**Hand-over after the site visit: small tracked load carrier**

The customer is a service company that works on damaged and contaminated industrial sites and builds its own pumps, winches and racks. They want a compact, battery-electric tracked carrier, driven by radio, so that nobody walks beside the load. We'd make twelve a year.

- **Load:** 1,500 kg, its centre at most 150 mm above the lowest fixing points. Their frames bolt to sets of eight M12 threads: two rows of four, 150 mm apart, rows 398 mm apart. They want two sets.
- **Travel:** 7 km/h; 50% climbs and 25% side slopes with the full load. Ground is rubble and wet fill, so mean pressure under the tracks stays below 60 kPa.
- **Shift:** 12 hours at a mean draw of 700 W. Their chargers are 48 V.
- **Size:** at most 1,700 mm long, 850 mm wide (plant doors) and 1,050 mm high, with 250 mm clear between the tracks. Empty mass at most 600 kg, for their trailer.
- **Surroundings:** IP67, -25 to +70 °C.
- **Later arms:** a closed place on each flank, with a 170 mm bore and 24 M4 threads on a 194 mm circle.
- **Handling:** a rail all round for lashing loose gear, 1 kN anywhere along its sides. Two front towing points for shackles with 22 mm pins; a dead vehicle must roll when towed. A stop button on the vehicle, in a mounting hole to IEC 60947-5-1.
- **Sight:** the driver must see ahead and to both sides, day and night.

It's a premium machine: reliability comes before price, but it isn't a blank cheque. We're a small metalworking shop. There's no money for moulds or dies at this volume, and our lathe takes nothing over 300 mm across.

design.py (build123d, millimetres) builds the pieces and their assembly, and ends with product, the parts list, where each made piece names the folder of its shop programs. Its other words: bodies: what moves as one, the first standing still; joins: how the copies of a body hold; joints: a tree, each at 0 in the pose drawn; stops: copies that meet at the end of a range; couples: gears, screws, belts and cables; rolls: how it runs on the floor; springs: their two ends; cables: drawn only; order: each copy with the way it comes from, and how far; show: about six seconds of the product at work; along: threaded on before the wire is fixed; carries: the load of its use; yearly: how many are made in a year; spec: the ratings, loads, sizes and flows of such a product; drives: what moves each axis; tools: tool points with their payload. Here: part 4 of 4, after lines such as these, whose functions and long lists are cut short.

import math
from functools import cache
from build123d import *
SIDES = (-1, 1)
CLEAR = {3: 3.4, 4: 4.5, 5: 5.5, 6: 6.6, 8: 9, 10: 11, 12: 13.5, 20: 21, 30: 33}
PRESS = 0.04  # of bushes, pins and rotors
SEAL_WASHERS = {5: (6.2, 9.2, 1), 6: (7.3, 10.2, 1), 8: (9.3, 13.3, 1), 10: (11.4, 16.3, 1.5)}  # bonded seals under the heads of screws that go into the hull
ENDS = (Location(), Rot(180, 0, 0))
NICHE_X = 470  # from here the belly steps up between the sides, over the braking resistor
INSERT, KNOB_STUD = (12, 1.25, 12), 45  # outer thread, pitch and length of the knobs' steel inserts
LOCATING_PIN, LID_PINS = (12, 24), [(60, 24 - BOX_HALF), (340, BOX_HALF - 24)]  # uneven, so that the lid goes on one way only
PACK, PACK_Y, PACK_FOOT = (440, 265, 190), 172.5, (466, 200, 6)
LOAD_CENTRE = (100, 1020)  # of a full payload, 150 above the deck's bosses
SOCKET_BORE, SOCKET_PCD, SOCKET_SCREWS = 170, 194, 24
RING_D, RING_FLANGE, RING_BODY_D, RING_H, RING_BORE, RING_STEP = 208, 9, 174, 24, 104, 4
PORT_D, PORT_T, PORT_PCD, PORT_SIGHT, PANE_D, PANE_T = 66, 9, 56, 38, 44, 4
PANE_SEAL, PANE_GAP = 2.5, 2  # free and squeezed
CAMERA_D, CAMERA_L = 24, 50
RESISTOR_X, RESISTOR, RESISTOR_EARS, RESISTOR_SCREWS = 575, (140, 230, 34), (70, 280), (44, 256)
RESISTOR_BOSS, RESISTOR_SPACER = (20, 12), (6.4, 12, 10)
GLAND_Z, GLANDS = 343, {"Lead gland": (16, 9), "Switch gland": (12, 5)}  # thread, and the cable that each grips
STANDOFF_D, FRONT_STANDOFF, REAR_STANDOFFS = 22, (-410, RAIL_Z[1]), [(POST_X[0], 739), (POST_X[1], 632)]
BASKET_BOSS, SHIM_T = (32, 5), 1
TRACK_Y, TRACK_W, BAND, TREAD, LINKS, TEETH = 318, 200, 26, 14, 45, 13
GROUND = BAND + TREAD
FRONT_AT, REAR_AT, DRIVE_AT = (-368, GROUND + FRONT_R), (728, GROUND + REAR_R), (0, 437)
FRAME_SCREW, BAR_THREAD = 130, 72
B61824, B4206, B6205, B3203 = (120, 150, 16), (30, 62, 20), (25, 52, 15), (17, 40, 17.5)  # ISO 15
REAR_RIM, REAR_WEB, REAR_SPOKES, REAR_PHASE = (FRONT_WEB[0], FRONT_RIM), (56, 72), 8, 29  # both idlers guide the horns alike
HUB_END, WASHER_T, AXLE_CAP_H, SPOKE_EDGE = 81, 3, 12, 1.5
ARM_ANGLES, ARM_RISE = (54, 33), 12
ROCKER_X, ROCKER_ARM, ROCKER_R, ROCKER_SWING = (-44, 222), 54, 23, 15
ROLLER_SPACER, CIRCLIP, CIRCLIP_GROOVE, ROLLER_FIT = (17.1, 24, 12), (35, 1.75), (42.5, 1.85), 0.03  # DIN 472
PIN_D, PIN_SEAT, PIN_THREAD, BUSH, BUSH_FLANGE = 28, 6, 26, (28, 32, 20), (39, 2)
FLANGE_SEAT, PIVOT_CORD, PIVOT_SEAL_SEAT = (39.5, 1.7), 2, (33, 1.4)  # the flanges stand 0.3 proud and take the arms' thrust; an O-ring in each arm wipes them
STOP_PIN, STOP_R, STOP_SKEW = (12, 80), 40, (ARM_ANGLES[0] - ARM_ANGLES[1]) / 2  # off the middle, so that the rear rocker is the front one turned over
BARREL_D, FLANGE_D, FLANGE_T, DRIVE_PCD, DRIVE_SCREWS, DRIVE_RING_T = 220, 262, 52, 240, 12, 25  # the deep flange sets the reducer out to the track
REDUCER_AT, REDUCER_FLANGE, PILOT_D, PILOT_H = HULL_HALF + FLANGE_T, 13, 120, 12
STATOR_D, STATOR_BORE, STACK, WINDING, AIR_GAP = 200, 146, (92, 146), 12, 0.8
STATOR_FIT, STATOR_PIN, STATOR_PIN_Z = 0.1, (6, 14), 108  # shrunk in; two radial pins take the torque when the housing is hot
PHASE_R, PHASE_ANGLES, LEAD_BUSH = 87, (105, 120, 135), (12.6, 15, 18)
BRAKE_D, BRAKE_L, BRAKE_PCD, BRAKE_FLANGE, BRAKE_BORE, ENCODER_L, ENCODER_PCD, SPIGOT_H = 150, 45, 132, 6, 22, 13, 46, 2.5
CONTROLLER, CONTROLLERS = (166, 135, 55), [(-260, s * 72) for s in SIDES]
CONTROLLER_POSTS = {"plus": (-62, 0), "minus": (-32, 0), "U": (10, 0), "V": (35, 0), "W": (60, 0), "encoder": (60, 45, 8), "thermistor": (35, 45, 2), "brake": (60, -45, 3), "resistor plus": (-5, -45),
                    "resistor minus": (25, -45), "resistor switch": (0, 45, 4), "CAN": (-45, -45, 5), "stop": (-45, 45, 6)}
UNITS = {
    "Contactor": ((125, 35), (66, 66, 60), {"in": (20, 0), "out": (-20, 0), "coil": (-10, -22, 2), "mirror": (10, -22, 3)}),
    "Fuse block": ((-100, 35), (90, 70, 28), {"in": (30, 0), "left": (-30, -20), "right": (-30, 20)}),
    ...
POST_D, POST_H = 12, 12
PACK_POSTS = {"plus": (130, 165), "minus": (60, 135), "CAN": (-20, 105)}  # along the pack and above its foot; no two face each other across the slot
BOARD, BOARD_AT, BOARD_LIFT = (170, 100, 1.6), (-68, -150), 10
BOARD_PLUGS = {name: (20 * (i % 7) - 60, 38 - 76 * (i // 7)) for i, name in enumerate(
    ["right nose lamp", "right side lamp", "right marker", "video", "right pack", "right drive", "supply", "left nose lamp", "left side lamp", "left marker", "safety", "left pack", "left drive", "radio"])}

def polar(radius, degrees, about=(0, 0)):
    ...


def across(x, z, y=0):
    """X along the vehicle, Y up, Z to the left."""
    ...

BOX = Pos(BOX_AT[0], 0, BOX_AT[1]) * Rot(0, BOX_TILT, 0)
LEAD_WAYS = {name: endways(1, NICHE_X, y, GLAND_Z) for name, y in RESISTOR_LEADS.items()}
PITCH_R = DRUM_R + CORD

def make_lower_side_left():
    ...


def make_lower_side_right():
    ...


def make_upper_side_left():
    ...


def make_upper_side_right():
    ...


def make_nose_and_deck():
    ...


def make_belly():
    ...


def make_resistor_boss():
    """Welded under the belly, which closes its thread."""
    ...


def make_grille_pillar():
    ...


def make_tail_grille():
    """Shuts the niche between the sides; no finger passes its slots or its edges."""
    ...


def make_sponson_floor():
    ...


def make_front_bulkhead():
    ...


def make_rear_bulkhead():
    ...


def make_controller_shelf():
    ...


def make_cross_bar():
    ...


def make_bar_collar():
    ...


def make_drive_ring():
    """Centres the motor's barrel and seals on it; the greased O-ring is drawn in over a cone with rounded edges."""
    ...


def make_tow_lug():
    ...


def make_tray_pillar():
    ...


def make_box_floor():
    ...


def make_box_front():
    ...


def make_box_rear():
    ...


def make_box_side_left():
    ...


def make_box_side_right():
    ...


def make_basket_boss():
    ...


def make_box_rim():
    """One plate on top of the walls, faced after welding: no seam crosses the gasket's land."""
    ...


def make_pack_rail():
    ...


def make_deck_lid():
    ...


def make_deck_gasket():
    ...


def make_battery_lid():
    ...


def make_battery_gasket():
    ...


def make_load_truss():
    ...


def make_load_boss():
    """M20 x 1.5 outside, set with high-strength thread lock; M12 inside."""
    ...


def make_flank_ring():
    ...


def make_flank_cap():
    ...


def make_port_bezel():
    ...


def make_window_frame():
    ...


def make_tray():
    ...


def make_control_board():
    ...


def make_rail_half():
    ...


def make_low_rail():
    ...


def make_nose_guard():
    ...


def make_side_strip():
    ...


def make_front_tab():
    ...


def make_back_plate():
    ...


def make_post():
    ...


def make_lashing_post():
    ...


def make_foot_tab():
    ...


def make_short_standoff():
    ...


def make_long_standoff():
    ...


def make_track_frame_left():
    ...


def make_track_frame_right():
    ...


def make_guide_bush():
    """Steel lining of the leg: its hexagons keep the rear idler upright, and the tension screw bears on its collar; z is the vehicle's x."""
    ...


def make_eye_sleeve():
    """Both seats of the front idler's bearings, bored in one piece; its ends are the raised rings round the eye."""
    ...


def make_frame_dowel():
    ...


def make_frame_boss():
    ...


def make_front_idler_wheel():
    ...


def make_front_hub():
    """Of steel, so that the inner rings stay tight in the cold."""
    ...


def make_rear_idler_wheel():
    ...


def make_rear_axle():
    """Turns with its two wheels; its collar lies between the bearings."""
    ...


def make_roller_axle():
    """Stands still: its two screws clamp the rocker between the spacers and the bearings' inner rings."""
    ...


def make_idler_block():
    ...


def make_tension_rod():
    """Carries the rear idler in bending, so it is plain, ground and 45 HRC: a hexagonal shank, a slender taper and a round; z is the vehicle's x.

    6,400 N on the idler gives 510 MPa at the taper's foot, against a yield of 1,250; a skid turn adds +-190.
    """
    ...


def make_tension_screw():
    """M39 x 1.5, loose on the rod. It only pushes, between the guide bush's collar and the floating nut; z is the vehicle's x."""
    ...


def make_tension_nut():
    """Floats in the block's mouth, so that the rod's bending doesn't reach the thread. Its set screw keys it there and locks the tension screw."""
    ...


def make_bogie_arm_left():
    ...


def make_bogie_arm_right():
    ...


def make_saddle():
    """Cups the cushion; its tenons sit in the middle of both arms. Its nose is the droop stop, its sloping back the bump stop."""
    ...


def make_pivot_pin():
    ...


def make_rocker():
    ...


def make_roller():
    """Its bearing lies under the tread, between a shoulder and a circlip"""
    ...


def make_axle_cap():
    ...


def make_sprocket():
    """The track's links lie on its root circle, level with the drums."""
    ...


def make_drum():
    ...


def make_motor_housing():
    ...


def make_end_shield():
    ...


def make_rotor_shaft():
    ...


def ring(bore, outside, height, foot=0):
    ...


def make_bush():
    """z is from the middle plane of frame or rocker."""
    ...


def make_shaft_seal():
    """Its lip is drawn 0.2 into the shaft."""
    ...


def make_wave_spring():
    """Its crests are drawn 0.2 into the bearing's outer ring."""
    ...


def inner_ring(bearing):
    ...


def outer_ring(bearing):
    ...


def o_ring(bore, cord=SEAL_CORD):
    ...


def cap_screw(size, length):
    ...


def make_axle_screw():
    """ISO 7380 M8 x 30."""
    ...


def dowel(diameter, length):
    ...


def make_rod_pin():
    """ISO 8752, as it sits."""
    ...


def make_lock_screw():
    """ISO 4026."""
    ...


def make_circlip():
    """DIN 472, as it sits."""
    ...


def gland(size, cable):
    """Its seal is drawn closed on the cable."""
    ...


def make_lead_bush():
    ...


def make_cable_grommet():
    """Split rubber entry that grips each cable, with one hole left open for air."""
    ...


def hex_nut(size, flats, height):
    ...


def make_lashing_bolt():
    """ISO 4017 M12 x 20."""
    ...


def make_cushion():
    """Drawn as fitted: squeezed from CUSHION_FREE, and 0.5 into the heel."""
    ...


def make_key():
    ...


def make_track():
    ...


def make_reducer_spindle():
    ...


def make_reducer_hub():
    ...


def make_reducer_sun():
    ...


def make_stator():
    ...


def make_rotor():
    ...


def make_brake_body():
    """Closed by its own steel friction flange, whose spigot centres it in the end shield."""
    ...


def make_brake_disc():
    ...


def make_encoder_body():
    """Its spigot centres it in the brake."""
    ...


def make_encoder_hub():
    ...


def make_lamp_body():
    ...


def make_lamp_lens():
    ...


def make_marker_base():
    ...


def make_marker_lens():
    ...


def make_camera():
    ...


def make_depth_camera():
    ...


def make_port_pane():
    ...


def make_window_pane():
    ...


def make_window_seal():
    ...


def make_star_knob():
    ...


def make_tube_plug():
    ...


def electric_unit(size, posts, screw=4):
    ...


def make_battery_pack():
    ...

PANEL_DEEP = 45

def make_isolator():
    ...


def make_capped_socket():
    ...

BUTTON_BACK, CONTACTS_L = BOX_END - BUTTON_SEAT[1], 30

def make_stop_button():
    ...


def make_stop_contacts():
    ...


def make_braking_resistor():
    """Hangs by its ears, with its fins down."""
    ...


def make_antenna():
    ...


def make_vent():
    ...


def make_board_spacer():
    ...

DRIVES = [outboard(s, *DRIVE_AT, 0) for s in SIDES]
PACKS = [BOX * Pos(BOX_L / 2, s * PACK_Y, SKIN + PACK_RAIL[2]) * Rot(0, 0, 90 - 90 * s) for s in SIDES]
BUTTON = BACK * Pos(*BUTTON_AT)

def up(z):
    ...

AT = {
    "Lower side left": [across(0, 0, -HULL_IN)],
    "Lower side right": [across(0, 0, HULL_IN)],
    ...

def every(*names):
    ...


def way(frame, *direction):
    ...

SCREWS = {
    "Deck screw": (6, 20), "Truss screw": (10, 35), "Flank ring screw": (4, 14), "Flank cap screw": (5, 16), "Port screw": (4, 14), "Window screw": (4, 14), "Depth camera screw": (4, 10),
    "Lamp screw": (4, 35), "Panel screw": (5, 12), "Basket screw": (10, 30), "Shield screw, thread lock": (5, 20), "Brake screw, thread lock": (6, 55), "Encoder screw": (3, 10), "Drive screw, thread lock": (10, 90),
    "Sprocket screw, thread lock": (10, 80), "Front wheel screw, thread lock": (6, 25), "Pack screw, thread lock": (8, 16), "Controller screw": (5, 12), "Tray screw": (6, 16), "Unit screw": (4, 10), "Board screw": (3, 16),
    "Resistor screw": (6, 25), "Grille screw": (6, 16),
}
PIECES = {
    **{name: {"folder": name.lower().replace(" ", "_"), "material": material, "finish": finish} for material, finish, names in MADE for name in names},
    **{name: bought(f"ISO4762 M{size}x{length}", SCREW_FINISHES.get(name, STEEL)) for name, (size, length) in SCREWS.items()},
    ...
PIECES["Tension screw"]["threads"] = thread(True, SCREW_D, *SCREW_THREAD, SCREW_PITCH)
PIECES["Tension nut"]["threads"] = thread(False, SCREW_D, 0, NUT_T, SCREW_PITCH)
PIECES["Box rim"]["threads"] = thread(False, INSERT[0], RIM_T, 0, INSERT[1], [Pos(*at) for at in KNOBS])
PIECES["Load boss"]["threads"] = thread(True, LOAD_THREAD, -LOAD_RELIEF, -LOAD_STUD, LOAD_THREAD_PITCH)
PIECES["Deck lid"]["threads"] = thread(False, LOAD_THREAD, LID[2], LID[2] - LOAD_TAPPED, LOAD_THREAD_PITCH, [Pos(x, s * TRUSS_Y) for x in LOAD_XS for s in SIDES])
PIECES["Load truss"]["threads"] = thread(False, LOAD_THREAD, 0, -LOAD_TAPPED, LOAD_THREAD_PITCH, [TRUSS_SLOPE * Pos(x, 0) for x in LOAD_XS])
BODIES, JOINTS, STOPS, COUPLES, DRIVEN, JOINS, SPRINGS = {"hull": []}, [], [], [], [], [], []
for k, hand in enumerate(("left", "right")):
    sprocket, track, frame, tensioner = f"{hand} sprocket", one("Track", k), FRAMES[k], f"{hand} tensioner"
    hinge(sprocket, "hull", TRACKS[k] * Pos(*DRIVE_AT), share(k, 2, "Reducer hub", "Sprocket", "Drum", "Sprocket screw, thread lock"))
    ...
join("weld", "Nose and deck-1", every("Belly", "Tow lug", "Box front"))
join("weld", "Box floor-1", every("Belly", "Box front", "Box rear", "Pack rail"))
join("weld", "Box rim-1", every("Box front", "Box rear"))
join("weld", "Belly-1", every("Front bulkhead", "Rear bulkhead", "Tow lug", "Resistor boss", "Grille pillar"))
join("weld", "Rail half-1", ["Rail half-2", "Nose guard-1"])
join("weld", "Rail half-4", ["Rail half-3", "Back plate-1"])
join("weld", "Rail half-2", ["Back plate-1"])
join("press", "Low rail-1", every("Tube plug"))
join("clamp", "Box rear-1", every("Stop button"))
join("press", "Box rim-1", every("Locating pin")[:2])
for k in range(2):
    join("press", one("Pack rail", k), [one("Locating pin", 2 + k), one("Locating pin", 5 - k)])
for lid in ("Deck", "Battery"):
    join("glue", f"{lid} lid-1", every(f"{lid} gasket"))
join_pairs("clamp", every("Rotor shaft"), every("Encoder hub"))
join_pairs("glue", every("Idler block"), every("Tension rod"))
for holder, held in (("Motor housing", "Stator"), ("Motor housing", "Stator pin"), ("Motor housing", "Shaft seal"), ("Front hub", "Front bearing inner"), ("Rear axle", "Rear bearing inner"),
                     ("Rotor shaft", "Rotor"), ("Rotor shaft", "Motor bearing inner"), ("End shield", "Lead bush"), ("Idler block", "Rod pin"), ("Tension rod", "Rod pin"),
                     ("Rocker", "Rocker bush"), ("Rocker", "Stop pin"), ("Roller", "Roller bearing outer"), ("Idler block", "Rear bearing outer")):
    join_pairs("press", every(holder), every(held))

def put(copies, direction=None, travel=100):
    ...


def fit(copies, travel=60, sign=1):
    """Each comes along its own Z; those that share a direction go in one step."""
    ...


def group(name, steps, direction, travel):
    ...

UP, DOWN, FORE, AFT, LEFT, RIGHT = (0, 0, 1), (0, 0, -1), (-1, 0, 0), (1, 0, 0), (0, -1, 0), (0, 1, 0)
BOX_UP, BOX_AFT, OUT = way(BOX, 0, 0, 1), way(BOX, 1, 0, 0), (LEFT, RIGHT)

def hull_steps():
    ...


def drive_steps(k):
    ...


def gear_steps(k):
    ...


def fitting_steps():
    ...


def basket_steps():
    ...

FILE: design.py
def electric_steps():
    tray = [put("Tray-1"), *fit(every(*UNITS, "Board spacer")), *fit(every("Control board")), *fit(every("Unit screw", "Board screw"))]
    return [{"put": every("Cable grommet"), "in_place": "opened"}, put(every("Motor controller"), UP, 420), put(every("Controller screw"), UP, 420), *group("tray", tray, UP, 260), *fit(every("Tray screw"), 160), *fit(every("Battery pack"), 300), *fit(every("Pack screw, thread lock"), 260)]


def lid_steps():
    lid = [put("Battery lid-1"), *fit(every("Battery gasket"), 30, -1), put(every("Load truss"), BOX_UP), *fit(every("Truss screw seal")), *fit(every("Truss screw")), *fit(every("Load boss")[8:])]
    return [*group("deck lid", [put("Deck lid-1"), put("Deck gasket-1", DOWN)], UP, 120), *fit(every("Deck screw seal")), *fit(every("Deck screw") + every("Load boss")[:8]),
            {"group": "battery lid", "steps": lid}, {"put": ["@battery lid"], "path": [way(BOX, 0, 0, LOCATING_PIN[1]), [0, 0, 260]]}, *fit(every("Star knob seal")), *fit(every("Star knob"))]


ORDER = [*hull_steps(), *drive_steps(0), *drive_steps(1), *gear_steps(0), *gear_steps(1), *fitting_steps(), *basket_steps(), *electric_steps(), *lid_steps()]

# ---------------------------------------------------------------- cables

RED, DARK, ORANGE, GREY = "red rubber", "black rubber", "orange rubber", "grey rubber"
CABLE_BEND = 3.8  # diameters
PLUG_H = 11


def lug(top, toward):
    """A cable that leaves a post sideways."""
    return top * Rot(0, 0, toward) * Rot(0, 90, 0) * Pos(3, 0, POST_D / 2)


def post(unit, name, toward=None):
    """A terminal, with Z the way its cable leaves: a plug upward, a lug toward that angle."""
    _, size, posts = UNITS[unit]
    top = AT[unit][0] * Pos(*posts[name][:2], size[2] + POST_H)
    return top if toward is None else lug(top, toward)


def drive_post(k, name):
    return AT["Motor controller"][k] * Pos(*CONTROLLER_POSTS[name][:2], CONTROLLER[2] + POST_H)


def pack_post(k, name, end):
    """Its cable leaves toward the front (-1) or the rear (1)."""
    return lug(PACKS[k] * across(*PACK_POSTS[name], -PACK[1] / 2 - POST_H), 90 - 90 * end * SIDES[k])


def plug(name):
    return AT["Control board"][0] * Pos(*BOARD_PLUGS[name], BOARD[2] + PLUG_H)


def behind(name, depth, k=0, x=0, y=0):
    """The back of a unit that sits in a wall."""
    return AT[name][k] * Pos(x, y, -depth) * ENDS[1]


def resistor_lead(name):
    return LEAD_WAYS[name] * up(RESISTOR_X - RESISTOR[0] / 2 - NICHE_X) * ENDS[1]


def winding(k, angle):
    return DRIVES[k] * Pos(*polar(PHASE_R, 180 - angle if k else angle), STACK[0] - WINDING) * ENDS[1]


def on_motor(k, radius, height, angle):
    return DRIVES[k] * Rot(0, 0, 180 - angle if k else angle) * Pos(radius, 0, height) * Rot(0, 90, 0)


def cable(d, finish, start, end, leads, *via):
    """Straight out of each terminal for its lead, and between them over the corners in via."""
    corners = [start.position, (start * up(leads[0])).position, *map(Vector, via), (end * up(leads[1])).position, end.position]
    through = [(corners[0], (corners[1] - corners[0]).normalized())]
    for before, at, after in zip(corners, corners[1:], corners[2:]):
        a, b = (at - before).normalized(), (after - at).normalized()
        half, radius = math.radians(a.get_angle(b)) / 2, CABLE_BEND * d
        if half > 1e-3:
            middle = [(at + (b - a).normalized() * radius * (1 / math.cos(half) - 1), (a + b).normalized())] if half > 0.35 else []
            through += [(at - a * radius * math.tan(half), a), *middle, (at + b * radius * math.tan(half), b)]
    through.append((corners[-1], (corners[-1] - corners[-2]).normalized()))
    return {"d": d, "finish": finish, "through": [["hull", [round(v, 2) for v in at], [round(v, 4) for v in along]] for at, along in through]}


# 48 V traction rail, 210 A rated and 350 A for seconds: both packs (200 A fuse and BMS each) > isolator > contactor > fuse block (175 A each) > motor controllers;
#   back over the shunt bar. 35 mm2 to each pack and controller, 50 mm2 where both currents run.
# Start: the radio's start contact resets the safety relay, if the contactor's mirror contact is closed. The relay enables the precharge unit,
#   which fills the controllers through 10 ohm, while their logic already draws, and closes the contactor only when they have 95% of the packs' voltage.
# The service fuses hang on the contactor's live post: 100 A for charging (80 A, 16 mm2, back over the shunt bar), 10 A for the converter, 3 A for the safety converter, 3 A for the precharge unit.
# Charging: the socket is dead until the charger's pilot contacts close the charge relay, whose break contact then holds the safety relay open.
# 24 V light rail, 5.9 A of the converter's 12.5: converter > control board > a fuse for each lamp (1.25 A, fused 2 A), marker (0.5 A) and the video unit (1 A).
# 24 V safety rail, 1.2 A of 2.5, which doesn't leave the hull: safety converter > safety relay > radio, precharge unit and contactor. The board's logic takes either rail, through diodes.
# 5 V: each controller feeds its encoder; the video unit feeds the cameras.
# Each motor: three phases of 35 mm2 (140 A rated, 165 A peak) on studs; encoder, thermistor and brake coil (48 V 1 A) on keyed plugs of its own controller, which the board commands over CAN.
# Braking: what full or cold packs refuse, each controller's chopper sends to its half of the braking resistor: 80 A, on studs and 16 mm2 leads, with the thermal switch on a plug of its own.
#   The board then slows the vehicle to what the resistor bears.
# Stop: the stop button, the radio's stop contacts or a failed safety rail open the safety relay. Each controller then ramps down at 1 m/s2 by itself: its logic and brake coil
#   hang on its own DC link, which the rolling motor keeps up even without the packs. At rest it closes the brake; after 2.5 s its safe stop cuts phases and brake coil, and the contactor drops.
# Slopes: by its tilt sensor the board allows 7 km/h up to 10%, 3.5 km/h up to 25%, and 2.3 km/h beyond.
# Towing: 48 V from outside on the release socket opens both brakes, past batteries and controllers.
# The ties that bundle the cables between their ends and grommets are left out
CABLES = [
    cable(12, RED, pack_post(0, "plus", 1), behind("Isolator", PANEL_DEEP, x=-12, y=-6), (85, 15), (640, -20, 655)),
    cable(12, RED, pack_post(1, "plus", 1), behind("Isolator", PANEL_DEEP, x=12, y=-6), (10, 30), (695, 20, 650)),
    cable(14, RED, behind("Isolator", PANEL_DEEP, y=12), post("Contactor", "in", 0), (10, 20), (335, 0, 665)),
    cable(14, RED, post("Contactor", "out", 180), post("Fuse block", "in", 0), (10, 10)),
    cable(12, RED, post("Fuse block", "left", 180), drive_post(0, "plus"), (55, 15), (-275, -45, 640)),
    cable(12, DARK, pack_post(0, "minus", -1), post("Shunt bar", "left pack", 0), (260, 85)),
    cable(12, DARK, post("Shunt bar", "left", 180), drive_post(0, "minus"), (165, 10)),
    cable(12, RED, post("Fuse block", "right", 180), drive_post(1, "plus"), (55, 40)),
    cable(12, DARK, pack_post(1, "minus", -1), post("Shunt bar", "right pack", 0), (10, 10), (380, 10, 705)),
    cable(12, DARK, post("Shunt bar", "right", 180), drive_post(1, "minus"), (185, 15)),
    cable(9, RED, behind("Charge socket", PANEL_DEEP, x=8), post("Charge relay", "in", 0), (10, 25), (230, 35, 730)),
    cable(9, RED, post("Charge relay", "out"), post("Service fuses", "charger"), (40, 40)),
    cable(4, GREY, behind("Charge socket", PANEL_DEEP, y=-12), post("Charge relay", "pilot"), (125, 25), (220, 45, 720)),
    cable(4, GREY, post("Charge relay", "interlock"), post("Safety relay", "interlock"), (30, 45)),
    cable(9, DARK, behind("Charge socket", PANEL_DEEP, x=-8), post("Shunt bar", "charger"), (10, 50), (295, -15, 695)),
    cable(9, RED, post("Contactor", "in", 90), post("Service fuses", "in", -90), (10, 10)),
    cable(4, RED, post("Service fuses", "precharge"), post("Precharge unit", "in"), (20, 55)),
    cable(4, RED, post("Precharge unit", "out"), post("Fuse block", "in"), (15, 20)),
    cable(4, RED, post("Service fuses", "converter"), post("Converter", "plus"), (20, 35)),
    cable(4, DARK, post("Converter", "minus"), post("Shunt bar", "converter"), (20, 30)),
    cable(4, RED, post("Service fuses", "safety"), post("Safety converter", "plus"), (25, 85)),
    cable(4, DARK, post("Safety converter", "minus"), post("Shunt bar", "safety"), (30, 35)),
    cable(5, DARK, post("Safety converter", "out"), post("Safety relay", "supply"), (30, 35)),
    cable(12, ORANGE, winding(0, PHASE_ANGLES[0]), drive_post(0, "U"), (60, 35), (-145, -20, 590)),
    cable(12, ORANGE, winding(0, PHASE_ANGLES[1]), drive_post(0, "V"), (60, 40), (-125, -10, 570)),
    cable(12, ORANGE, winding(0, PHASE_ANGLES[2]), drive_post(0, "W"), (50, 55), (-105, -15, 545)),
    cable(4, GREY, winding(0, 180 - PHASE_ANGLES[0]), drive_post(0, "thermistor"), (90, 35)),
    cable(6, GREY, on_motor(0, 19, 12, 180), drive_post(0, "encoder"), (10, 25), (-150, -15, 530)),
    cable(5, GREY, on_motor(0, BRAKE_D / 2, 45, 170), drive_post(0, "brake"), (10, 20), (-180, -100, 530)),
    cable(12, ORANGE, winding(1, PHASE_ANGLES[0]), drive_post(1, "U"), (55, 40), (-150, 10, 585)),
    cable(12, ORANGE, winding(1, PHASE_ANGLES[1]), drive_post(1, "V"), (50, 45), (-135, 5, 565)),
    cable(12, ORANGE, winding(1, PHASE_ANGLES[2]), drive_post(1, "W"), (65, 50), (-135, 25, 555)),
    cable(4, GREY, winding(1, 180 - PHASE_ANGLES[0]), drive_post(1, "thermistor"), (20, 15), (-100, 50, 550)),
    cable(6, GREY, on_motor(1, 19, 12, 180), drive_post(1, "encoder"), (10, 35), (-85, 15, 480)),
    cable(5, GREY, on_motor(1, BRAKE_D / 2, 45, 170), drive_post(1, "brake"), (10, 20), (-170, 30, 530)),
    cable(9, ORANGE, resistor_lead("left plus"), drive_post(0, "resistor plus"), (55, 35), (320, -100, 425), (0, -90, 565), (-100, -100, 555)),
    cable(9, ORANGE, resistor_lead("left minus"), drive_post(0, "resistor minus"), (55, 25), (390, -50, 380), (20, -35, 540), (-205, -85, 550)),
    cable(5, GREY, resistor_lead("left switch"), drive_post(0, "resistor switch"), (50, 20), (330, -10, 410), (195, 0, 460), (-30, 15, 540)),
    cable(9, ORANGE, resistor_lead("right plus"), drive_post(1, "resistor plus"), (55, 45), (350, 80, 405), (70, 15, 480), (-55, 5, 510)),
    cable(9, ORANGE, resistor_lead("right minus"), drive_post(1, "resistor minus"), (55, 10), (350, 55, 405), (25, 30, 530), (-220, 45, 585)),
    cable(5, GREY, resistor_lead("right switch"), drive_post(1, "resistor switch"), (50, 20), (355, 30, 395), (240, 45, 460), (5, 95, 560)),
    cable(5, GREY, behind("Release socket", PANEL_DEEP, x=-8), on_motor(0, BRAKE_D / 2, 45, 60), (10, 20), (330, -20, 690), (205, -30, 720), (195, -30, 650)),
    cable(5, GREY, behind("Release socket", PANEL_DEEP, x=8), on_motor(1, BRAKE_D / 2, 45, 60), (200, 100), (230, 5, 725)),
    cable(7, DARK, post("Converter", "out"), plug("supply"), (35, 35)),
    cable(6, DARK, behind("Lamp body", 0, 0), plug("left nose lamp"), (10, 25), (-225, -200, 750)),
    cable(6, DARK, behind("Lamp body", 0, 2), plug("left side lamp"), (20, 30)),
    cable(5, DARK, behind("Marker base", 0, 0), plug("left marker"), (20, 25), (725, -35, 610), (230, -5, 790)),
    cable(6, GREY, plug("left drive"), drive_post(0, "CAN"), (25, 10), (-145, -110, 745)),
    cable(5, GREY, pack_post(0, "CAN", -1), plug("left pack"), (295, 35), (85, -175, 805)),
    cable(6, DARK, behind("Lamp body", 0, 1), plug("right nose lamp"), (10, 25), (-305, 80, 745)),
    cable(6, DARK, behind("Lamp body", 0, 3), plug("right side lamp"), (10, 60), (70, 145, 805)),
    cable(5, DARK, behind("Marker base", 0, 1), plug("right marker"), (20, 65), (710, 35, 560), (140, -55, 810)),
    cable(6, GREY, plug("right drive"), drive_post(1, "CAN"), (35, 250)),
    cable(5, GREY, pack_post(1, "CAN", -1), plug("right pack"), (90, 25), (85, -55, 725)),
    cable(5, GREY, post("Safety relay", "left"), drive_post(0, "stop"), (35, 100), (-215, -55, 765)),
    cable(5, GREY, post("Safety relay", "right"), drive_post(1, "stop"), (30, 255)),
    cable(5, DARK, plug("video"), post("Video unit", "supply"), (50, 30)),
    cable(5, GREY, plug("safety"), post("Safety relay", "board"), (30, 30)),
    cable(5, GREY, plug("radio"), post("Radio receiver", "CAN"), (15, 30)),
    cable(6, GREY, BUTTON * Pos(20, 0, -BUTTON_BACK - CONTACTS_L / 2) * Rot(0, 90, 0), post("Safety relay", "stop"), (150, 30), (540, -10, 700), (270, -25, 780)),
    cable(5, GREY, post("Radio receiver", "stop"), post("Safety relay", "radio"), (45, 20)),
    cable(4, GREY, post("Safety relay", "mirror"), post("Contactor", "mirror"), (20, 20)),

    cable(4, GREY, post("Safety relay", "precharge"), post("Precharge unit", "enable"), (20, 50)),
    cable(4, GREY, post("Precharge unit", "contactor"), post("Contactor", "coil"), (55, 20)),
    cable(5, DARK, behind("Antenna", 14, 0), post("Radio receiver", "nose antenna"), (10, 30), (-40, -170, 785)),
    cable(5, DARK, behind("Antenna", 14, 1), post("Radio receiver", "rear antenna"), (15, 20), (725, 35, 625), (210, -25, 775)),
    cable(5, GREY, post("Video unit", "link"), post("Radio receiver", "link"), (30, 35)),
    cable(5, GREY, behind("Camera", CAMERA_L, 2), post("Video unit", "nose"), (10, 30), (-260, 80, 730)),
    cable(5, GREY, behind("Depth camera", 26), post("Video unit", "depth"), (10, 25)),
    cable(5, GREY, behind("Camera", CAMERA_L, 0), post("Video unit", "left"), (10, 45)),
    cable(5, GREY, behind("Camera", CAMERA_L, 1), post("Video unit", "right"), (10, 35)),
]


def driving(run, left=0, right=0, rise=(0, 0), tip=0):
    """So far forward, with more turn on one sprocket or the other and the bogies lifted by the ground."""
    move = {"roll": run}
    for hand, more in (("left", left), ("right", right)):
        move[f"{hand} sprocket"] = round(math.degrees(run / PITCH_R)) + more
        for end, lift in zip(("front", "rear"), rise):
            move.update({f"{hand} {end} bogie arm": lift, f"{hand} {end} rocker": tip * bool(lift)})
    return move


SHOW = [
    {"light": True, "move": driving(500), "seconds": 1.5},
    {"move": driving(750, rise=(ARM_RISE, 0), tip=-ROCKER_SWING // 2), "seconds": 0.8, "steady": True},
    {"move": driving(1000, rise=(0, ARM_RISE), tip=ROCKER_SWING // 2), "seconds": 0.8, "steady": True},
    {"move": driving(1200), "seconds": 0.8},
    {"move": driving(1200, left=-180, right=180), "seconds": 1},
    {"move": driving(0), "seconds": 2},
]

if __name__ == "__main__":

    def copies(name, piece):
        return [place * piece for place in AT[name]]

    assembly = Compound(children=[
        *copies("Lower side left", make_lower_side_left()),  # Lower side left
        *copies("Lower side right", make_lower_side_right()),  # Lower side right
        *copies("Upper side left", make_upper_side_left()),  # Upper side left
        *copies("Upper side right", make_upper_side_right()),  # Upper side right
        *copies("Nose and deck", make_nose_and_deck()),  # Nose and deck
        *copies("Belly", make_belly()),  # Belly
        *copies("Sponson floor", make_sponson_floor()),  # Sponson floor
        *copies("Front bulkhead", make_front_bulkhead()),  # Front bulkhead
        *copies("Rear bulkhead", make_rear_bulkhead()),  # Rear bulkhead
        *copies("Controller shelf", make_controller_shelf()),  # Controller shelf
        *copies("Cross bar", make_cross_bar()),  # Cross bar
        *copies("Bar collar", make_bar_collar()),  # Bar collar
        *copies("Drive ring", make_drive_ring()),  # Drive ring
        *copies("Tow lug", make_tow_lug()),  # Tow lug
        *copies("Tray pillar", make_tray_pillar()),  # Tray pillar
        *copies("Resistor boss", make_resistor_boss()),  # Resistor boss
        *copies("Grille pillar", make_grille_pillar()),  # Grille pillar
        *copies("Box floor", make_box_floor()),  # Box floor
        *copies("Box front", make_box_front()),  # Box front
        *copies("Box rear", make_box_rear()),  # Box rear
        *copies("Box side left", make_box_side_left()),  # Box side left
        *copies("Box side right", make_box_side_right()),  # Box side right
        *copies("Basket boss", make_basket_boss()),  # Basket boss
        *copies("Box rim", make_box_rim()),  # Box rim
        *copies("Knob insert", ring(8, INSERT[0], INSERT[2])),  # Knob insert
        *copies("Locating pin", dowel(LOCATING_PIN[0] + PRESS / 2, LOCATING_PIN[1])),  # Locating pin
        *copies("Pack rail", make_pack_rail()),  # Pack rail
        *copies("Deck gasket", make_deck_gasket()),  # Deck gasket
        *copies("Deck lid", make_deck_lid()),  # Deck lid
        *copies("Deck screw seal", ring(*SEAL_WASHERS[6])),  # Deck screw seal
        *copies("Deck screw", cap_screw(*SCREWS["Deck screw"])),  # Deck screw
        *copies("Battery gasket", make_battery_gasket()),  # Battery gasket
        *copies("Battery lid", make_battery_lid()),  # Battery lid
        *copies("Star knob seal", ring(*SEAL_WASHERS[8])),  # Star knob seal
        *copies("Star knob", make_star_knob()),  # Star knob
        *copies("Load truss", make_load_truss()),  # Load truss
        *copies("Truss screw seal", ring(*SEAL_WASHERS[10])),  # Truss screw seal
        *copies("Truss screw", cap_screw(*SCREWS["Truss screw"])),  # Truss screw
        *copies("Load boss", make_load_boss()),  # Load boss
        *copies("Flank ring", make_flank_ring()),  # Flank ring
        *copies("Flank ring seal", o_ring(SOCKET_BORE - 4)),  # Flank ring seal
        *copies("Flank ring screw", cap_screw(*SCREWS["Flank ring screw"])),  # Flank ring screw
        *copies("Flank cap", make_flank_cap()),  # Flank cap
        *copies("Flank cap seal", o_ring(RING_BORE - 4)),  # Flank cap seal
        *copies("Flank cap screw", cap_screw(*SCREWS["Flank cap screw"])),  # Flank cap screw
        *copies("Port bezel", make_port_bezel()),  # Port bezel
        *copies("Port seal", ring(36, PANE_D, PANE_SEAL)),  # Port seal
        *copies("Port window", make_port_pane()),  # Port window
        *copies("Port screw", cap_screw(*SCREWS["Port screw"])),  # Port screw
        *copies("Camera", make_camera()),  # Camera
        *copies("Window frame", make_window_frame()),  # Window frame
        *copies("Window seal", make_window_seal()),  # Window seal
        *copies("Nose window", make_window_pane()),  # Nose window
        *copies("Window screw", cap_screw(*SCREWS["Window screw"])),  # Window screw
        *copies("Depth camera", make_depth_camera()),  # Depth camera
        *copies("Depth camera screw", cap_screw(*SCREWS["Depth camera screw"])),  # Depth camera screw
        *copies("Lamp body", make_lamp_body()),  # Lamp body
        *copies("Lamp lens", make_lamp_lens()),  # Lamp lens
        *copies("Lamp screw", cap_screw(*SCREWS["Lamp screw"])),  # Lamp screw
        *copies("Marker base", make_marker_base()),  # Marker base
        *copies("Marker lens", make_marker_lens()),  # Marker lens
        *copies("Stop button", make_stop_button()),  # Stop button
        *copies("Stop contacts", make_stop_contacts()),  # Stop contacts
        *copies("Release socket", make_capped_socket()),  # Release socket
        *copies("Isolator", make_isolator()),  # Isolator
        *copies("Charge socket", make_capped_socket()),  # Charge socket
        *copies("Braking resistor", make_braking_resistor()),  # Braking resistor
        *copies("Lead gland", gland(*GLANDS["Lead gland"])),  # Lead gland
        *copies("Switch gland", gland(*GLANDS["Switch gland"])),  # Switch gland
        *copies("Resistor spacer", ring(*RESISTOR_SPACER)),  # Resistor spacer
        *copies("Resistor screw", cap_screw(*SCREWS["Resistor screw"])),  # Resistor screw
        *copies("Tail grille", make_tail_grille()),  # Tail grille
        *copies("Grille screw", cap_screw(*SCREWS["Grille screw"])),  # Grille screw
        *copies("Panel screw seal", ring(*SEAL_WASHERS[5])),  # Panel screw seal
        *copies("Panel screw", cap_screw(*SCREWS["Panel screw"])),  # Panel screw
        *copies("Antenna", make_antenna()),  # Antenna
        *copies("Vent", make_vent()),  # Vent
        *copies("Rail half", make_rail_half()),  # Rail half
        *copies("Low rail", make_low_rail()),  # Low rail
        *copies("Tube plug", make_tube_plug()),  # Tube plug
        *copies("Nose guard", make_nose_guard()),  # Nose guard
        *copies("Side strip", make_side_strip()),  # Side strip
        *copies("Front tab", make_front_tab()),  # Front tab
        *copies("Back plate", make_back_plate()),  # Back plate
        *copies("Post", make_post()),  # Post
        *copies("Lashing post", make_lashing_post()),  # Lashing post
        *copies("Foot tab", make_foot_tab()),  # Foot tab
        *copies("Lashing washer", ring(13, 40, WASHER_T)),  # Lashing washer
        *copies("Lashing bolt, thread lock", make_lashing_bolt()),  # Lashing bolt, thread lock
        *copies("Lashing nut", hex_nut(12, 18, 10.8)),  # Lashing nut
        *copies("Long standoff", make_long_standoff()),  # Long standoff
        *copies("Short standoff", make_short_standoff()),  # Short standoff
        *copies("Basket shim", ring(CLEAR[10], STANDOFF_D, SHIM_T)),  # Basket shim
        *copies("Basket screw seal", ring(*SEAL_WASHERS[10])),  # Basket screw seal
        *copies("Basket screw", cap_screw(*SCREWS["Basket screw"])),  # Basket screw
        *copies("Motor housing", make_motor_housing()),  # Motor housing
        *copies("Housing seal", o_ring(BARREL_D - 4)),  # Housing seal
        *copies("Pilot seal", o_ring(PILOT_D - 4)),  # Pilot seal
        *copies("Shaft seal", make_shaft_seal()),  # Shaft seal
        *copies("Stator", make_stator()),  # Stator
        *copies("Stator pin", dowel(STATOR_PIN[0] + PRESS / 2, STATOR_PIN[1])),  # Stator pin
        *copies("Rotor", make_rotor()),  # Rotor
        *copies("Rotor shaft", make_rotor_shaft()),  # Rotor shaft
        *copies("Key", make_key()),  # Key
        *copies("Motor bearing inner", inner_ring(B6205)),  # Motor bearing inner
        *copies("Motor bearing outer", outer_ring(B6205)),  # Motor bearing outer
        *copies("Wave spring", make_wave_spring()),  # Wave spring
        *copies("End shield", make_end_shield()),  # End shield
        *copies("Lead bush", make_lead_bush()),  # Lead bush
        *copies("Shield screw, thread lock", cap_screw(*SCREWS["Shield screw, thread lock"])),  # Shield screw, thread lock
        *copies("Brake body", make_brake_body()),  # Brake body
        *copies("Brake disc", make_brake_disc()),  # Brake disc
        *copies("Brake screw, thread lock", cap_screw(*SCREWS["Brake screw, thread lock"])),  # Brake screw, thread lock
        *copies("Encoder body", make_encoder_body()),  # Encoder body
        *copies("Encoder hub", make_encoder_hub()),  # Encoder hub
        *copies("Encoder screw", cap_screw(*SCREWS["Encoder screw"])),  # Encoder screw
        *copies("Reducer spindle", make_reducer_spindle()),  # Reducer spindle
        *copies("Reducer hub", make_reducer_hub()),  # Reducer hub
        *copies("Reducer sun", make_reducer_sun()),  # Reducer sun
        *copies("Drive screw, thread lock", cap_screw(*SCREWS["Drive screw, thread lock"])),  # Drive screw, thread lock
        *copies("Sprocket", make_sprocket()),  # Sprocket
        *copies("Drum", make_drum()),  # Drum
        *copies("Sprocket screw, thread lock", cap_screw(*SCREWS["Sprocket screw, thread lock"])),  # Sprocket screw, thread lock
        *copies("Track", make_track()),  # Track
        *copies("Track frame left", make_track_frame_left()),  # Track frame left
        *copies("Track frame right", make_track_frame_right()),  # Track frame right
        *copies("Frame dowel", make_frame_dowel()),  # Frame dowel
        *copies("Eye sleeve", make_eye_sleeve()),  # Eye sleeve
        *copies("Frame boss", make_frame_boss()),  # Frame boss
        *copies("Frame screw", cap_screw(30, FRAME_SCREW)),  # Frame screw
        *copies("Front hub", make_front_hub()),  # Front hub
        *copies("Front bearing inner", inner_ring(B61824)),  # Front bearing inner
        *copies("Front bearing outer", outer_ring(B61824)),  # Front bearing outer
        *copies("Front idler wheel", make_front_idler_wheel()),  # Front idler wheel
        *copies("Front wheel screw, thread lock", cap_screw(*SCREWS["Front wheel screw, thread lock"])),  # Front wheel screw, thread lock
        *copies("Idler block", make_idler_block()),  # Idler block
        *copies("Tension rod", make_tension_rod()),  # Tension rod
        *copies("Tension screw", make_tension_screw()),  # Tension screw
        *copies("Tension nut", make_tension_nut()),  # Tension nut
        *copies("Lock screw", make_lock_screw()),  # Lock screw
        *copies("Rod pin", make_rod_pin()),  # Rod pin
        *copies("Guide bush", make_guide_bush()),  # Guide bush
        *copies("Rear axle", make_rear_axle()),  # Rear axle
        *copies("Rear bearing inner", inner_ring(B4206)),  # Rear bearing inner
        *copies("Rear bearing outer", outer_ring(B4206)),  # Rear bearing outer
        *copies("Rear idler wheel", make_rear_idler_wheel()),  # Rear idler wheel
        *copies("Idler washer", ring(8.4, 56, WASHER_T)),  # Idler washer
        *copies("Bogie arm left", make_bogie_arm_left()),  # Bogie arm left
        *copies("Bogie arm right", make_bogie_arm_right()),  # Bogie arm right
        *copies("Saddle", make_saddle()),  # Saddle
        *copies("Cushion", make_cushion()),  # Cushion
        *copies("Pivot pin", make_pivot_pin()),  # Pivot pin
        *copies("Pivot seal", o_ring(PIN_D, PIVOT_CORD)),  # Pivot seal
        *copies("Pivot screw", cap_screw(20, 35)),  # Pivot screw
        *copies("Frame bush", make_bush()),  # Frame bush
        *copies("Rocker bush", make_bush()),  # Rocker bush
        *copies("Rocker", make_rocker()),  # Rocker
        *copies("Stop pin", dowel(*STOP_PIN)),  # Stop pin
        *copies("Roller axle", make_roller_axle()),  # Roller axle
        *copies("Roller bearing inner", inner_ring(B3203)),  # Roller bearing inner
        *copies("Roller bearing outer", outer_ring(B3203)),  # Roller bearing outer
        *copies("Roller", make_roller()),  # Roller
        *copies("Roller circlip", make_circlip()),  # Roller circlip
        *copies("Roller spacer", ring(*ROLLER_SPACER)),  # Roller spacer
        *copies("Roller washer", ring(8.4, 42, WASHER_T)),  # Roller washer
        *copies("Axle cap", make_axle_cap()),  # Axle cap
        *copies("Axle screw, thread lock", make_axle_screw()),  # Axle screw, thread lock
        *copies("Battery pack", make_battery_pack()),  # Battery pack
        *copies("Pack screw, thread lock", cap_screw(*SCREWS["Pack screw, thread lock"])),  # Pack screw, thread lock
        *copies("Cable grommet", make_cable_grommet()),  # Cable grommet
        *copies("Motor controller", electric_unit(CONTROLLER, CONTROLLER_POSTS, 5)),  # Motor controller
        *copies("Controller screw", cap_screw(*SCREWS["Controller screw"])),  # Controller screw
        *copies("Tray", make_tray()),  # Tray
        *copies("Tray screw", cap_screw(*SCREWS["Tray screw"])),  # Tray screw
        *copies("Contactor", electric_unit(*UNITS["Contactor"][1:])),  # Contactor
        *copies("Fuse block", electric_unit(*UNITS["Fuse block"][1:])),  # Fuse block
        *copies("Service fuses", electric_unit(*UNITS["Service fuses"][1:])),  # Service fuses
        *copies("Charge relay", electric_unit(*UNITS["Charge relay"][1:])),  # Charge relay
        *copies("Shunt bar", electric_unit(*UNITS["Shunt bar"][1:])),  # Shunt bar
        *copies("Precharge unit", electric_unit(*UNITS["Precharge unit"][1:])),  # Precharge unit
        *copies("Converter", electric_unit(*UNITS["Converter"][1:])),  # Converter
        *copies("Safety converter", electric_unit(*UNITS["Safety converter"][1:])),  # Safety converter
        *copies("Video unit", electric_unit(*UNITS["Video unit"][1:])),  # Video unit
        *copies("Safety relay", electric_unit(*UNITS["Safety relay"][1:])),  # Safety relay
        *copies("Radio receiver", electric_unit(*UNITS["Radio receiver"][1:])),  # Radio receiver
        *copies("Unit screw", cap_screw(*SCREWS["Unit screw"])),  # Unit screw
        *copies("Control board", make_control_board()),  # Control board
        *copies("Board spacer", make_board_spacer()),  # Board spacer
        *copies("Board screw", cap_screw(*SCREWS["Board screw"])),  # Board screw
    ])

product = {
    "name": "Tracked load carrier, outdoor vehicle",
    "yearly": 12,
    "pieces": PIECES,
    "bodies": BODIES,
    "joins": JOINS,
    "joints": JOINTS,
    "stops": STOPS,
    "couples": COUPLES,
    "springs": SPRINGS,
    "drives": DRIVEN,
    "rolls": {"along": [-1, 0, 0], "wheels": []},
    # A full payload stands on deck and trusses, its centre within 40 of LOAD_CENTRE and no higher. It takes 25% either way: a stop asks 0.36 g there and the spring
    # brakes 0.52, and it tips at 0.52 to 0.59. Up to 50% it goes nose uphill, with the centre not aft of LOAD_CENTRE.
    "tools": [{"on": "Deck lid-1", "at": [LOAD_CENTRE[0], 0, LOAD_CENTRE[1]], "payload_kg": 1500}],
    "carries": [{"on": every("Deck lid", "Load truss"), "newtons": 14700}],
    "cables": CABLES,
    "order": ORDER,
    "show": SHOW,
    "spec": {
        "size": [1500, 836, 950],
        "grams": 510000, "volts": 48, "run_hours": 12, "ip": 67, "use": "vehicle, outdoor", "celsius": [-25, 70],
        "watts": 700,  # the mean draw; the two drives take up to 11 kW
        "loads": [{"on": "Rear axle-1", "newtons": 6400, "way": [0, 0, 1]},  # a full payload, up a 50% slope
                  {"on": "Rear idler wheel-1", "newtons": 2400, "way": [0, 1, 0], "at": [REAR_AT[0], -TRACK_Y - REAR_RIM[1], GROUND + 5]}],  # a laden skid turn
    },
}
